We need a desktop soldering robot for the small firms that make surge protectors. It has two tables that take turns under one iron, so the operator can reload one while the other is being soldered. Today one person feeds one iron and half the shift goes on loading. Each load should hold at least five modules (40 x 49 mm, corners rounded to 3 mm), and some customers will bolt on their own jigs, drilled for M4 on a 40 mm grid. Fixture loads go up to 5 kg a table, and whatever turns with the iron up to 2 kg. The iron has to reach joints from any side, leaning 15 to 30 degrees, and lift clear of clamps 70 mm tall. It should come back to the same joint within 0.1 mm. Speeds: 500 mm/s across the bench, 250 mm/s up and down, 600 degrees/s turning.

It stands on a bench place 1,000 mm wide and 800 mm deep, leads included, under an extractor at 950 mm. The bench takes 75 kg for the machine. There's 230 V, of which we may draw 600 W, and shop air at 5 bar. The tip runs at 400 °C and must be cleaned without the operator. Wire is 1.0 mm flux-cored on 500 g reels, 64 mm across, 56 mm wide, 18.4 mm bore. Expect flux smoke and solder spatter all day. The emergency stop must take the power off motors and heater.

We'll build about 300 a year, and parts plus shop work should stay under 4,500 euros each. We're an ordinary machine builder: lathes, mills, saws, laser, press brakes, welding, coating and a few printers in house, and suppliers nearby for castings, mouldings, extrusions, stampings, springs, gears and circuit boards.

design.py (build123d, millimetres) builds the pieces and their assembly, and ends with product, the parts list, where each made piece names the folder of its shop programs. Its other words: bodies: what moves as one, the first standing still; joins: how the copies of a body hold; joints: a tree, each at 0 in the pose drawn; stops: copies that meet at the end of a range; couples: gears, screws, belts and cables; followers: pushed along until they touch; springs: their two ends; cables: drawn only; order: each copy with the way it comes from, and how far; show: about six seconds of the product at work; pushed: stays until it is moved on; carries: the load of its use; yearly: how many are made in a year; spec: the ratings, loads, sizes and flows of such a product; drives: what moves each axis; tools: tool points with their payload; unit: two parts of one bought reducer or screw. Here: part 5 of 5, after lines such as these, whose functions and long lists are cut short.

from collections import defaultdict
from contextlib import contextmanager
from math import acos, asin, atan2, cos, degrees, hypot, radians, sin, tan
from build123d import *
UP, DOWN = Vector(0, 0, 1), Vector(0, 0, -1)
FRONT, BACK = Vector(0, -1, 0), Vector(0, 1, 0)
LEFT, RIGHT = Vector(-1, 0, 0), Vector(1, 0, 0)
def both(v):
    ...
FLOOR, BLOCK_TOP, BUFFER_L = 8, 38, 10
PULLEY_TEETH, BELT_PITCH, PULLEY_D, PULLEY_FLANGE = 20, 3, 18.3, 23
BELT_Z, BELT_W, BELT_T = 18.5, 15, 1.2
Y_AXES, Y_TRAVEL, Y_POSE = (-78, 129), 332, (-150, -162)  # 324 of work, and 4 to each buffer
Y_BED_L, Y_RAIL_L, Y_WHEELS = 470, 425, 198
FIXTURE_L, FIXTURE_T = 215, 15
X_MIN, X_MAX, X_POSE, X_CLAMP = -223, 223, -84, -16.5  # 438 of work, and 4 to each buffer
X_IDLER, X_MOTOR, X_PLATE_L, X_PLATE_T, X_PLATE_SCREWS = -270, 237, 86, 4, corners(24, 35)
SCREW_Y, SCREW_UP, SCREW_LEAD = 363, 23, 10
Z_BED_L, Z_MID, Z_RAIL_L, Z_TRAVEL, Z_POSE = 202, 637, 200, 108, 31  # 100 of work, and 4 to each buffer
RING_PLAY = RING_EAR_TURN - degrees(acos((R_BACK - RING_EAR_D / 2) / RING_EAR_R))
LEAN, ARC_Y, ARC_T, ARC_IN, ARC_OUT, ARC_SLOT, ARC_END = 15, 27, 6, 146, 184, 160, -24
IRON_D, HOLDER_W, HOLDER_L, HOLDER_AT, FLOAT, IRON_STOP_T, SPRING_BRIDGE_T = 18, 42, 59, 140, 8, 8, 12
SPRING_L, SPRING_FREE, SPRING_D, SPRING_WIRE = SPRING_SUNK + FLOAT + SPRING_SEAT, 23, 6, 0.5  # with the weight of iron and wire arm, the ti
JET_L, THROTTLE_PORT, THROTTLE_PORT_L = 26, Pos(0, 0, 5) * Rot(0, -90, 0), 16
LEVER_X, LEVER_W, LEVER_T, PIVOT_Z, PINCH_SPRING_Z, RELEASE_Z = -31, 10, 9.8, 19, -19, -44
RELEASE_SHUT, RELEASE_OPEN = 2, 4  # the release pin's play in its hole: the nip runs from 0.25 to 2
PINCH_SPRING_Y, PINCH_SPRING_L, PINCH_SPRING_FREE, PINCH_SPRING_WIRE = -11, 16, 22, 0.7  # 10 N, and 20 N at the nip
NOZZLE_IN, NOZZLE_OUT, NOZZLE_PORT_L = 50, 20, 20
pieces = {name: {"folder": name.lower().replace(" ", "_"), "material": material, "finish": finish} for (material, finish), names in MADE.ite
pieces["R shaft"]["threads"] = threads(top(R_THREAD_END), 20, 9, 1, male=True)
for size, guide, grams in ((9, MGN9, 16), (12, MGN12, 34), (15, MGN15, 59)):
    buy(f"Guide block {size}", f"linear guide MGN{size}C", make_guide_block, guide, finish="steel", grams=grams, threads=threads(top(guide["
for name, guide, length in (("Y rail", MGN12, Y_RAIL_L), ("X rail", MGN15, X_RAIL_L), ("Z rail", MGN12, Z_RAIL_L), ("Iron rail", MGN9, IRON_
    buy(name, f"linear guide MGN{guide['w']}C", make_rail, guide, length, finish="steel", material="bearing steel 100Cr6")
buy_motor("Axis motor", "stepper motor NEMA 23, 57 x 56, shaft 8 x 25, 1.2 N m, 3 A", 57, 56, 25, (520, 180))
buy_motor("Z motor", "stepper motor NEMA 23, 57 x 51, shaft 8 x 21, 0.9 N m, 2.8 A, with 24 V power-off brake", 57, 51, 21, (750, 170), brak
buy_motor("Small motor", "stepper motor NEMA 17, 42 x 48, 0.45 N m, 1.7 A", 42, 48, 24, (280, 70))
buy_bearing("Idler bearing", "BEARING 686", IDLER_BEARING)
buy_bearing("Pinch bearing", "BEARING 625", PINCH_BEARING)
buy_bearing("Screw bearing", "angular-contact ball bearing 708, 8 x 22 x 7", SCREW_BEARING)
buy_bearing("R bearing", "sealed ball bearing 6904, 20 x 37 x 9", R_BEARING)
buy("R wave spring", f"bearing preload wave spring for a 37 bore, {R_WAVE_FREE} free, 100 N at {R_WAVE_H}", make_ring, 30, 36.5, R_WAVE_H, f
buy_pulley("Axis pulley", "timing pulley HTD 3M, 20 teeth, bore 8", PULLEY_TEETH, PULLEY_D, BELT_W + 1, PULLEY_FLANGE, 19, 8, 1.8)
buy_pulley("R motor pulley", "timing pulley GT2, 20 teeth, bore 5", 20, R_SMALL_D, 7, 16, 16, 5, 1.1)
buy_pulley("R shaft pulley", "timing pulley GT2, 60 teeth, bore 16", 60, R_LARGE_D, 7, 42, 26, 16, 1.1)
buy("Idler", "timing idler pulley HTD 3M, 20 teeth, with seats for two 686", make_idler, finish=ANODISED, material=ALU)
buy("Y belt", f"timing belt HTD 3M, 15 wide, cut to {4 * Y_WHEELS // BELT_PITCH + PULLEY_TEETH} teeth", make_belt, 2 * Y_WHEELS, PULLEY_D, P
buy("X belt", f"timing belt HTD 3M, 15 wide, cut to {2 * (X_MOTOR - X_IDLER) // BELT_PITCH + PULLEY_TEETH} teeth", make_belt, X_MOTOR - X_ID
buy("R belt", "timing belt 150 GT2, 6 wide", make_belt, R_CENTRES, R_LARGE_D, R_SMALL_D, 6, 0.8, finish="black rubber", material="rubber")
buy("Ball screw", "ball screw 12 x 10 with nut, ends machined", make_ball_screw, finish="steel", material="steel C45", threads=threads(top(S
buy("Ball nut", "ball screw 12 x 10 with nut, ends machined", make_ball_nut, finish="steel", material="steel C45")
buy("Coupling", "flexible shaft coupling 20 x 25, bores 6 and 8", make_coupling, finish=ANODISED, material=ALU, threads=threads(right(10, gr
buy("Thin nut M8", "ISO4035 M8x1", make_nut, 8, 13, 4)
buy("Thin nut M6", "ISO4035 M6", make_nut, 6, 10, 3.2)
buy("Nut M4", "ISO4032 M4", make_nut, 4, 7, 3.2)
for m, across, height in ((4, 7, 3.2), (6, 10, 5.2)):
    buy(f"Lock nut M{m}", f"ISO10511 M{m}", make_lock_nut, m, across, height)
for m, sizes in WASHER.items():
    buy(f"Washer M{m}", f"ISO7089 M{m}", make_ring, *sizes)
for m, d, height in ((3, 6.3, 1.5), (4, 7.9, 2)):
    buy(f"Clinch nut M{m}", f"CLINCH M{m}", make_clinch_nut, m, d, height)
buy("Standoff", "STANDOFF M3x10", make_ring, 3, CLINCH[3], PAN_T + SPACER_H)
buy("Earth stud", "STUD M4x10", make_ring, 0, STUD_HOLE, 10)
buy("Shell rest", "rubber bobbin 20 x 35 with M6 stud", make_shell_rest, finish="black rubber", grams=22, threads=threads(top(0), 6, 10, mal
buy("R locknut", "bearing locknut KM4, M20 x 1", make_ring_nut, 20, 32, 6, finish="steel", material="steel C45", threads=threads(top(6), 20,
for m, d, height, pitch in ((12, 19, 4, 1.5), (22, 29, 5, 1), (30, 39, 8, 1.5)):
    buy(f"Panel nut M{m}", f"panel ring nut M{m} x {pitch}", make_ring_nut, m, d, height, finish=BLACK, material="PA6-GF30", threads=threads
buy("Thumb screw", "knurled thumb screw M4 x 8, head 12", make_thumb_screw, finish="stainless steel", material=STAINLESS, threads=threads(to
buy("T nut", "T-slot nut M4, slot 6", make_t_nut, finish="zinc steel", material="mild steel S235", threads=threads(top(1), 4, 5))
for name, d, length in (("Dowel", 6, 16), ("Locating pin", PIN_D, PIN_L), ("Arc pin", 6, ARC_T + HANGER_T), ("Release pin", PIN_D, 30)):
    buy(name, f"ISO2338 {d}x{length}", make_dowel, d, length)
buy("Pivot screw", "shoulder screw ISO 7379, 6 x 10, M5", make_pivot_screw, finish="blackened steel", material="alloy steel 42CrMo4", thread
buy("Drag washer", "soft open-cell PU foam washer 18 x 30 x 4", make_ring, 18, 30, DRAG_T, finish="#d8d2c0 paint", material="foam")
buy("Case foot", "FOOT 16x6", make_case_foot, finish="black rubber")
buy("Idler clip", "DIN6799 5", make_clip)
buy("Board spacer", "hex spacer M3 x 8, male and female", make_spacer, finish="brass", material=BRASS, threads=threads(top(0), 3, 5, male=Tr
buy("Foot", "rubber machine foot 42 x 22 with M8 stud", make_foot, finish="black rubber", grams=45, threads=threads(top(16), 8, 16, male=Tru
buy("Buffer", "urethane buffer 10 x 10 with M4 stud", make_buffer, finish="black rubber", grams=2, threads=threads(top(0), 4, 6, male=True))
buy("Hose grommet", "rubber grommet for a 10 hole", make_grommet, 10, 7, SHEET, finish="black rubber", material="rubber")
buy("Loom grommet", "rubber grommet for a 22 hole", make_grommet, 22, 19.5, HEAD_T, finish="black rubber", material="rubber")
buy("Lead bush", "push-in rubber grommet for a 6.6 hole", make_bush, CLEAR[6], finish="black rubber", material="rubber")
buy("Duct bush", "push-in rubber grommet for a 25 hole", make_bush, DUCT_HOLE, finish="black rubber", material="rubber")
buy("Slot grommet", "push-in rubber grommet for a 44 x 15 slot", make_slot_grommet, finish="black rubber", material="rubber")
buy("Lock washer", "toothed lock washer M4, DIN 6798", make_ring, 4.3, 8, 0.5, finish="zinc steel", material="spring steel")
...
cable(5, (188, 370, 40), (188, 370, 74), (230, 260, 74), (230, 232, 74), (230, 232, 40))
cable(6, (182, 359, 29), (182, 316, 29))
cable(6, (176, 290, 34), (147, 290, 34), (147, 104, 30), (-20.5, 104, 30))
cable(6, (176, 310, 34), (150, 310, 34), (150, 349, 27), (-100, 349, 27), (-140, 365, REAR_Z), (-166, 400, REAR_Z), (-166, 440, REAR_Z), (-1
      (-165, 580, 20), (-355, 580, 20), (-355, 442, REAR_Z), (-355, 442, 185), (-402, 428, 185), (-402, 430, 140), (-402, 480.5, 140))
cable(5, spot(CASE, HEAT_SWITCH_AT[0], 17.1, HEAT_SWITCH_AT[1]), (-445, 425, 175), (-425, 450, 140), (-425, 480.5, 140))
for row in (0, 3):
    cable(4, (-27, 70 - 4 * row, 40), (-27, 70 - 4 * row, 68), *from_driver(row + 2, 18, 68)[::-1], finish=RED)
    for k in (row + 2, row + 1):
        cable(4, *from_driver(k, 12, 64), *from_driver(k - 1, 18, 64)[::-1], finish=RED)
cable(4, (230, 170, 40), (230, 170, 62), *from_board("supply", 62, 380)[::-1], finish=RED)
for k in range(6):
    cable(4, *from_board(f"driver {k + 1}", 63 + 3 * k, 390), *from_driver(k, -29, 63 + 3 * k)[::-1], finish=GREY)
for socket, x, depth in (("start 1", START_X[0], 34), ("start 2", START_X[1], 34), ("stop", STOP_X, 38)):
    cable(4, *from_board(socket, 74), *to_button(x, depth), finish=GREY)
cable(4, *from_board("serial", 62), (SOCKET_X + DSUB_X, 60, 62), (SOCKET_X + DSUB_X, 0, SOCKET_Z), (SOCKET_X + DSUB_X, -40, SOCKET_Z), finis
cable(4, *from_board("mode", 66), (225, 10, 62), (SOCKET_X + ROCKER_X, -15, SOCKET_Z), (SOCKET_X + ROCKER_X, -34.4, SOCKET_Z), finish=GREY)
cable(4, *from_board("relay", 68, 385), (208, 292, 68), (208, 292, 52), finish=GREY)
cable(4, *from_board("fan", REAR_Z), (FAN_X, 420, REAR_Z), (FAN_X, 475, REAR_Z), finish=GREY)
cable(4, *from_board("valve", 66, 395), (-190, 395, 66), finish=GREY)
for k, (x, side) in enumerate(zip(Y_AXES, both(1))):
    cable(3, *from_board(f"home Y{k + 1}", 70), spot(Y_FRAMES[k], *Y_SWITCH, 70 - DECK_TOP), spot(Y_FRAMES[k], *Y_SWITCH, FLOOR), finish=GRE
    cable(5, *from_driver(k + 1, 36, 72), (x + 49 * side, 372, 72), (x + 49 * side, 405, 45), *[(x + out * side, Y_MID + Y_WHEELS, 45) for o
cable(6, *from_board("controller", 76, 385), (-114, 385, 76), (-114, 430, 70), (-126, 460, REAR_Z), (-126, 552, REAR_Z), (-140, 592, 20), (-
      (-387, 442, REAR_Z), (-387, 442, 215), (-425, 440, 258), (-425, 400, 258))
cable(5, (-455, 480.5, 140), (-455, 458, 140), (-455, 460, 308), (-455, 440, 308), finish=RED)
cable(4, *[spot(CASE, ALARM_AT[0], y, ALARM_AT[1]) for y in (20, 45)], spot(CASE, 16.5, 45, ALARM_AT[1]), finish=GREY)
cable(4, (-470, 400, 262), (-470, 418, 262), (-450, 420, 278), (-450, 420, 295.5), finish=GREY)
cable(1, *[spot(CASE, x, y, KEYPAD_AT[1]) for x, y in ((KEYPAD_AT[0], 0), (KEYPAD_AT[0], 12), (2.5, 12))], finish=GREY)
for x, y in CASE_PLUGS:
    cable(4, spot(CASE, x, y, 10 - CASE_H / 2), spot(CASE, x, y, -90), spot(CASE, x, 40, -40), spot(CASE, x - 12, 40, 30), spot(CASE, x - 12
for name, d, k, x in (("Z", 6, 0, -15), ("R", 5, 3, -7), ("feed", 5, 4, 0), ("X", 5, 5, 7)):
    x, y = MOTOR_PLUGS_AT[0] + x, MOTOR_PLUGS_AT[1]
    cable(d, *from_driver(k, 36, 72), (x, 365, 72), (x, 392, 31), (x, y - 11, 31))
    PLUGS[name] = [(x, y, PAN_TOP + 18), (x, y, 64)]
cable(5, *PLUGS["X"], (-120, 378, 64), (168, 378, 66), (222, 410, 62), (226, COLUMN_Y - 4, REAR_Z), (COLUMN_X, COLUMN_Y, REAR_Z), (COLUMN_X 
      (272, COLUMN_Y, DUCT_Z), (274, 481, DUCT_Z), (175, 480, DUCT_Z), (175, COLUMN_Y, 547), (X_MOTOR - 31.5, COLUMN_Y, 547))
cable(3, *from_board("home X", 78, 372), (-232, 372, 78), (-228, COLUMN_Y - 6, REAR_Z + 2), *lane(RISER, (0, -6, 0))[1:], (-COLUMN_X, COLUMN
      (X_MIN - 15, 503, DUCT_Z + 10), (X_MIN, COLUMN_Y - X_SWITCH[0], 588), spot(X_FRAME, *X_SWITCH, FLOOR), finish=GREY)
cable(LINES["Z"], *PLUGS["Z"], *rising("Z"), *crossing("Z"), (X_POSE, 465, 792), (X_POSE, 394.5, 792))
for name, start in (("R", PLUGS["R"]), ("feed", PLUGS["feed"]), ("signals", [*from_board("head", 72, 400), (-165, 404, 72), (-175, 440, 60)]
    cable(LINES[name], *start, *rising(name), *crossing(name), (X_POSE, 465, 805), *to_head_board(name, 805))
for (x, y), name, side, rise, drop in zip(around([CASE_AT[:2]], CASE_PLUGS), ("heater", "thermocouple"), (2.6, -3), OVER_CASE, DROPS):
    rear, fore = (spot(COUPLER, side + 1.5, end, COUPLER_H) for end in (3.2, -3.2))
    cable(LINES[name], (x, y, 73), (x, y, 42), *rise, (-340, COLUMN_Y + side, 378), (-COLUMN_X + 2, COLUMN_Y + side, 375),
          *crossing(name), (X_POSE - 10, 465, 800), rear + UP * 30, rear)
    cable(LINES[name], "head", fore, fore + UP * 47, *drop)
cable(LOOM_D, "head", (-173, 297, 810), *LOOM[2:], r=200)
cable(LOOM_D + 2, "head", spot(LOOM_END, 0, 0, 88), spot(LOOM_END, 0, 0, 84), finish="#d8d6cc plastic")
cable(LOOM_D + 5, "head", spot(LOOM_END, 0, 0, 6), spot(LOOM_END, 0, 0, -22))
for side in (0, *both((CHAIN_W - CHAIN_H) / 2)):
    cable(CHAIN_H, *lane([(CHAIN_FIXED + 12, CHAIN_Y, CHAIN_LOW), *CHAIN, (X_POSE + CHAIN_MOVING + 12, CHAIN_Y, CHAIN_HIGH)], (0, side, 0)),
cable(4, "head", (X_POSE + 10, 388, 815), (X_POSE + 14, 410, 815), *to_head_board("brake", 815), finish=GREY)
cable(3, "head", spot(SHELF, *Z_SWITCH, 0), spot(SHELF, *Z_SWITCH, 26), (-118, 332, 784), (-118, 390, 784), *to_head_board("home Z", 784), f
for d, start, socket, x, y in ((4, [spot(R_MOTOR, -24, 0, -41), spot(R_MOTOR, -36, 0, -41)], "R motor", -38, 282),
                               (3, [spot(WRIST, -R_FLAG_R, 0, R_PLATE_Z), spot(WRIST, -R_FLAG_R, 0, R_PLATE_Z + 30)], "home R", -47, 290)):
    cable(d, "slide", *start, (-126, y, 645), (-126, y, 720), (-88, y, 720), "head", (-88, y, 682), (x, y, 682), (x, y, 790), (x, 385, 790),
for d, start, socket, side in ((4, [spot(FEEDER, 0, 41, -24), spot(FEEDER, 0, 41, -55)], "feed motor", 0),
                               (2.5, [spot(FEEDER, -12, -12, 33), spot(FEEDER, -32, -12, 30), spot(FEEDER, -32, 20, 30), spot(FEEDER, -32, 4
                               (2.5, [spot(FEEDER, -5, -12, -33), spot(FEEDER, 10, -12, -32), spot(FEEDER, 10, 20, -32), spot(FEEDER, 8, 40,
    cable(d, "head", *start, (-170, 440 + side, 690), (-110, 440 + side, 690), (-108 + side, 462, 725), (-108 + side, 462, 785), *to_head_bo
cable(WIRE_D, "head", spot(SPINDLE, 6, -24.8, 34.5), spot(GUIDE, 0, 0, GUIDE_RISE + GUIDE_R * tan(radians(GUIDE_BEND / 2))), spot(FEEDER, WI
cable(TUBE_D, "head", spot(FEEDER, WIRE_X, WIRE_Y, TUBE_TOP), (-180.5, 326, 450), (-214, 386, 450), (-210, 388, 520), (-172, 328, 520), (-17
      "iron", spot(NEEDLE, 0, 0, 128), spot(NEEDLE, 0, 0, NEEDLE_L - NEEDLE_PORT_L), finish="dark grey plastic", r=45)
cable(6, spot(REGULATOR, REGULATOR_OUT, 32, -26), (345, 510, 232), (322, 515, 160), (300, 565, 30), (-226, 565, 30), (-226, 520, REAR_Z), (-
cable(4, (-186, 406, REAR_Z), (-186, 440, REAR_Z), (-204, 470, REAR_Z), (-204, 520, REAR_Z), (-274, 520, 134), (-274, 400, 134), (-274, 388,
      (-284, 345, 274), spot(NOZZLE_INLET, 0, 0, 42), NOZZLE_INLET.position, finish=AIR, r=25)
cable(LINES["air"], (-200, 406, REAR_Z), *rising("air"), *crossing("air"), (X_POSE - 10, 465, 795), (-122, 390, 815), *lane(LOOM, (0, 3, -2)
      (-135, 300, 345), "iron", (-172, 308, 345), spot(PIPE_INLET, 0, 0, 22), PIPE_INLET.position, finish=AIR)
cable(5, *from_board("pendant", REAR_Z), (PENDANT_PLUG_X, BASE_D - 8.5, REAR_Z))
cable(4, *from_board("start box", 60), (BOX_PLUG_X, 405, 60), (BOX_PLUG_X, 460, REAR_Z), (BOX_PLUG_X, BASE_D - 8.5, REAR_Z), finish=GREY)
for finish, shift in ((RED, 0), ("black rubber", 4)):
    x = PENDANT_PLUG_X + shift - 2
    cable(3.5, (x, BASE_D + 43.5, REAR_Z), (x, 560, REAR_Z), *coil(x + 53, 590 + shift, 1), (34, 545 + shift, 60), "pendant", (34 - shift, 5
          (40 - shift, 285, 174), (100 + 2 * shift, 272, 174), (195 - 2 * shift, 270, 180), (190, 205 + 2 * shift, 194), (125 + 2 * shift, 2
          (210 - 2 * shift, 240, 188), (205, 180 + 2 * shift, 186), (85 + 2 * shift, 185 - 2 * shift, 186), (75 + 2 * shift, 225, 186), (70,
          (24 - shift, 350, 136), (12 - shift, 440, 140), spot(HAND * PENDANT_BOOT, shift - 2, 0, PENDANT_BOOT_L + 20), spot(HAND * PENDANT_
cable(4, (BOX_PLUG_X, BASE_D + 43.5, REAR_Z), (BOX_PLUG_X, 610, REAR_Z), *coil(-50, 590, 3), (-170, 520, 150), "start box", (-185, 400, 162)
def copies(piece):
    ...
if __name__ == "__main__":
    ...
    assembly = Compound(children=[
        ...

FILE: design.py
        *copies("Set screw M3x5"),  # Set screw M3x5
        *copies("Cap screw M4x20"),  # Cap screw M4x20
        *copies("Button screw M3x8"),  # Button screw M3x8
        *copies("Cap screw M3x8"),  # Cap screw M3x8
        *copies("Cap screw M3x10"),  # Cap screw M3x10
        *copies("Cap screw M4x30"),  # Cap screw M4x30
        *copies("Button screw M3x5"),  # Button screw M3x5
        *copies("Button screw M4x8"),  # Button screw M4x8
        *copies("Button screw M3x6"),  # Button screw M3x6
        *copies("Sunk screw M4x16"),  # Sunk screw M4x16
        *copies("Cap screw M4x12"),  # Cap screw M4x12
        *copies("Cap screw M4x16"),  # Cap screw M4x16
        *copies("Cap screw M4x10"),  # Cap screw M4x10
        *copies("Cap screw M3x12"),  # Cap screw M3x12
        *copies("Cap screw M6x30"),  # Cap screw M6x30
        *copies("Cap screw M8x30"),  # Cap screw M8x30
        *copies("Button screw M4x6"),  # Button screw M4x6
        *copies("Sunk screw M5x16"),  # Sunk screw M5x16
        *copies("Cap screw M5x16"),  # Cap screw M5x16
        *copies("Cap screw M5x20"),  # Cap screw M5x20
        *copies("Cap screw M5x12"),  # Cap screw M5x12
        *copies("Sunk screw M3x8"),  # Sunk screw M3x8
        *copies("Cap screw M3x6"),  # Cap screw M3x6
        *copies("Sunk screw M3x12"),  # Sunk screw M3x12
        *copies("Sunk screw M4x12"),  # Sunk screw M4x12
        *copies("Set screw M3x4"),  # Set screw M3x4
        *copies("Cap screw M3x20"),  # Cap screw M3x20
        *copies("Cap screw M5x14"),  # Cap screw M5x14
        *copies("Cap screw M5x10"),  # Cap screw M5x10
        *copies("Button screw M4x16"),  # Button screw M4x16
        *copies("Set screw M3x10"),  # Set screw M3x10
        *copies("Sunk screw M4x10"),  # Sunk screw M4x10
        *copies("Cap screw M3x16"),  # Cap screw M3x16
        *copies("Button screw M4x25"),  # Button screw M4x25
        *copies("Sunk screw M5x35"),  # Sunk screw M5x35
        *copies("Button screw M4x10"),  # Button screw M4x10
    ])


def joint(name, kind, on, moves, place, axis, span=None, **more):
    return {"name": name, "type": kind, "on": on, "moves": moves, "at": place.position, "axis": axis, **({"range": span} if span else {}), **more}


CLEARED = {"start box": 220, "pendant": 200}
BELT_TURN = 360 / (PULLEY_TEETH * BELT_PITCH)
# The tables are clamped to their belts' right strands, the head to its belt's rear strand: seen from above, its pulley turns clockwise for +x.
BELT_SENSE = {"Y1": 1, "Y2": 1, "X": -1}
X_RANGE, Z_RANGE = [X_MIN - X_POSE, X_MAX - X_POSE], [-Z_TRAVEL / 2 - Z_POSE, Z_TRAVEL / 2 - Z_POSE]
Y_RANGES = [[-Y_TRAVEL / 2 - pose, Y_TRAVEL / 2 - pose] for pose in Y_POSE]
LEVER_RANGE = [degrees(asin(play / (PIVOT_Z - RELEASE_Z))) for play in (-RELEASE_SHUT, RELEASE_OPEN)]
TOUCH, PRESS = -68, 3  # Z with the tip on a nest's floor, and the float that is then taken up
LAND, SOLDER = {"Z": TOUCH, "float": 0}, {"Z": TOUCH - PRESS * cos(radians(LEAN)), "float": PRESS}
BELT_AXES = [("Y1", Y_FRAMES[0], Y_WHEELS, -Y_WHEELS, "Y belt-1"), ("Y2", Y_FRAMES[1], Y_WHEELS, -Y_WHEELS, "Y belt-2"), ("X", X_FRAME, X_MOTOR, X_IDLER, "X belt-1")]

product = {
    "name": "Desktop twin-table soldering robot",
    "yearly": 300,
    "pieces": pieces,
    "bodies": bodies,
    "joins": joins,
    "joints": [
        *[joint(axis, "slide", "frame", table, frame * Pos(0, pose, BLOCK_TOP), BACK, span) for (axis, table, frame, pose), span in zip(TABLES, Y_RANGES)],
        joint("X", "slide", "frame", "head", CARRIAGE, RIGHT, X_RANGE),
        joint("Z", "slide", "head", "slide", SLIDE, UP, Z_RANGE),
        joint("R", "hinge", "slide", "wrist", WRIST, UP, [-180, 180]),
        joint("R stop", "hinge", "slide", "R stop", WRIST, UP, both(RING_PLAY)),
        joint("float", "slide", "wrist", "iron", HOLDER, ALONG, [0, FLOAT]),
        joint("feed", "hinge", "head", "feed roller", FEEDER, FRONT),
        joint("pinch lever", "hinge", "head", "pinch lever", PIVOT, BACK, LEVER_RANGE),
        joint("pinch roller", "hinge", "pinch lever", "pinch roller", PINCH, FRONT),
        joint("spool", "hinge", "head", "spool", SPINDLE, LEFT, holds_by=["Drag washer-1", "Spool-1"]),
        *[joint(f"{axis} {wheel}", "hinge", "frame", f"{axis} {wheel}", frame * Pos(0, y, BELT_Z), UP)
          for axis, frame, driven, idle, _ in BELT_AXES for wheel, y in (("rotor", driven), ("idler", idle))],
        joint("Z rotor", "hinge", "head", "Z rotor", SUPPORT, UP),
        joint("R rotor", "hinge", "slide", "R rotor", R_MOTOR, UP),
        joint("start box", "slide", "frame", "start box", BOX, BOX_WAY, [0, CLEARED["start box"]], loose=True),
        joint("pendant", "slide", "frame", "pendant", HAND, (BACK + UP).normalized(), [0, CLEARED["pendant"]], loose=True),
    ],
    "stops": [
        *[{"joint": f"Y{k + 1}", "at": Y_RANGES[k][end], "between": [f"Saddle-{k + 1}", f"Buffer-{2 * k + end + 1}"]} for k in (0, 1) for end in (0, 1)],
        *[{"joint": "X", "at": X_RANGE[end], "between": [f"{side} column-1", f"Buffer-{5 + 2 * end}"]} for end, side in enumerate(("Left", "Right"))],
        *[{"joint": "Z", "at": Z_RANGE[end], "between": ["Nut bracket-1", f"Buffer-{10 - end}"]} for end in (0, 1)],
        *[{"joint": "float", "at": end * FLOAT, "between": ["Iron saddle-1", stop]} for end, stop in enumerate(("Iron stop-1", "Spring bridge-1"))],
        *[{"joint": "R stop", "at": end, "between": ["R stop ring-1", "Z slide-1"]} for end in both(RING_PLAY)],
        *[{"joint": "pinch lever", "at": end, "between": ["Release pin-1", "Feeder body-1"]} for end in LEVER_RANGE],
    ],
    "couples": [
        *[{"follows": f"{axis} rotor", "drive": axis, "ratio": BELT_SENSE[axis] * BELT_TURN, "between": [f"Axis pulley-{k}", f"Belt block-{k}"], "belt": band}
          for k, (axis, *_, band) in enumerate(BELT_AXES, 1)],
        *[{"follows": f"{axis} idler", "drive": f"{axis} rotor", "between": [f"Idler-{k}", f"Axis pulley-{k}"], "belt": band}
          for k, (axis, *_, band) in enumerate(BELT_AXES, 1)],
        {"follows": "Z rotor", "drive": "Z", "ratio": -360 / SCREW_LEAD, "between": ["Ball screw-1", "Ball nut-1"], "unit": True},
        {"follows": "R rotor", "drive": "R", "between": ["R motor pulley-1", "R shaft pulley-1"], "belt": "R belt-1"},
    ],
    "followers": [{"joint": "R stop", "between": ["R stop ring-1", "R flag-1"], "pushed": True}],
    "springs": [{"copy": f"{piece}-{k}", "from": [moving, place.position], "to": [fixed, spot(place, 0, 0, length)]}
                for piece, moving, fixed, length in (("Iron spring", "iron", "wrist", SPRING_L), ("Pinch spring", "pinch lever", "head", PINCH_SPRING_L))
                for k, place in enumerate(places[piece], 1)],
    "drives": [
        *[{"joint": axis, "by": [f"Axis motor stator-{k}", f"Axis motor rotor-{k}"], "rated": 75, "peak": 125, "speed": 500} for k, (axis, *_) in enumerate(BELT_AXES, 1)],
        {"joint": "Z", "by": ["Z motor stator-1", "Z motor rotor-1"], "rated": 250, "peak": 500, "speed": 250, "brake": True},
        {"joint": "R", "by": ["Small motor stator-1", "Small motor rotor-1"], "rated": 0.9, "peak": 1.3, "speed": 600},
        {"joint": "feed", "by": ["Small motor stator-2", "Small motor rotor-2"], "rated": 0.3, "peak": 0.45, "speed": 360},
    ],
    # The tool point is the iron's tip on its lower stop; the head's 2 kg hang on the hanger.
    "tools": [{"on": "Hanger-1", "at": TIP.position, "payload_kg": 2},
              *[{"on": f"Fixture-{k}", "at": (place * Pos(0, 0, FIXTURE_T)).position, "payload_kg": 5} for k, place in enumerate(places["Fixture"], 1)]],
    "carries": [{"on": [f"Fixture-{k}"], "newtons": 50} for k in (1, 2)],

    # 230 V, 6 A: mains inlet with fuse and filter, power button, terminal strip; from there to the logic supply, and through the stop relay to the motor and heater supplies.
    # Earth: from the inlet to its own stud in the pan; shell, rear panel and controller case have a stud and a wire each.
    # 36 V, 6.9 A: motor supply, by the red leads to the six drivers of 4.2 A each.
    # 24 V, 1.5 A: logic supply, by a red lead to the motion board, which makes its own 5 V, 0.5 A.
    # 24 V, 8.3 A: heater supply, through thermostat, iron plug (two pins a pole), coupler and boot plug, by the 6 mm lead of 3 x 0.75 mm2 with the tip's earth.
    # Thermocouple: the 4 mm lead beside it, from the sensor plug.
    # Y1 and Y2 motors, 3 A: drivers 2 and 3, by 5 mm cables under the deck. X motor, 3 A: driver 6, by the motor plugs and a 5 mm cable up the right column.
    # Z motor, 2.8 A, 4 x 0.5 mm2, and R and feed motors, 1.7 A, 4 x 0.34 mm2: drivers 1, 4 and 5, by the motor plugs and a cable each through left column and drag chain.
    # Z brake, Z and R home switches, wire and jam sensors: the motion board's "head" socket, by the signal cable of 8 x 0.14 mm2, and a lead each from the head board.
    # The brake lifts only while driver 1 reports ready, so it closes when that driver faults or the 36 V fail.
    # X, Y1 and Y2 home switches, start buttons, mode switch, fan, air valve and relay coil: a socket each on the motion board, by the grey leads.
    # Pendant, display with its keypad, and thermostat: the motion board's RS-485 bus, from the "pendant" and "controller" sockets. The keypad sets the wire feed.
    # Stop button: the "stop" socket. One contact drops stop relay, brake and air valve; the other cuts the drivers' step inputs and tells the controller,
    # which starts again only if the relay's NC contact has closed. The steppers have no encoders.
    "cables": cables,
    "order": order,
    "show": [
        {"move": {"Z": 19, **CLEARED}, "seconds": 0.5},
        {"move": {"X": X_RANGE[0] + 9}, "seconds": 0.4},
        {"move": {"Z": -47}, "seconds": 0.3},  # the tip is blown clean
        {"move": {"Z": 10}, "seconds": 0.3},
        {"move": {"Y1": 203, "X": -31}, "seconds": 0.6},
        {"move": LAND, "seconds": 0.4},
        {"move": {**SOLDER, "feed": 90}, "seconds": 0.3},  # first joint on the left table
        {"move": LAND, "seconds": 0.1},
        {"move": {"Z": -35}, "seconds": 0.2},
        {"move": {"Y1": 266, "X": 44, "R": 90}, "seconds": 0.4},
        {"move": LAND, "seconds": 0.2},
        {"move": {**SOLDER, "feed": 180}, "seconds": 0.3},
        {"move": LAND, "seconds": 0.1},
        {"move": {"Z": -20}, "seconds": 0.3},
        {"move": {"Y1": 0, "Y2": 215, "X": 250, "R": -90}, "seconds": 0.8},  # the tables change over
        {"move": LAND, "seconds": 0.3},
        {"move": {**SOLDER, "feed": 270}, "seconds": 0.3},
        {"move": LAND, "seconds": 0.1},
        {"move": {"Z": 0}, "seconds": 0.3},
        {"move": {"Y2": 0, "X": 0, "R": 0}, "seconds": 0.7},
    ],
    "spec": {"grams": 60000, "volts": 230, "watts": 600, "hot": {"Iron tip-1": 400},
             "flows": [{"of": "air", "bar": 5, "in": spot(inlet, 0, 0, -2), "out": spot(jet, 0, 0, 2 - length), "bore": 1.5}
                       for inlet, jet, length in ((PIPE_INLET, PIPE, JET_L), (NOZZLE_INLET, places["Air nozzle"][0], NOZZLE_IN))]},
}
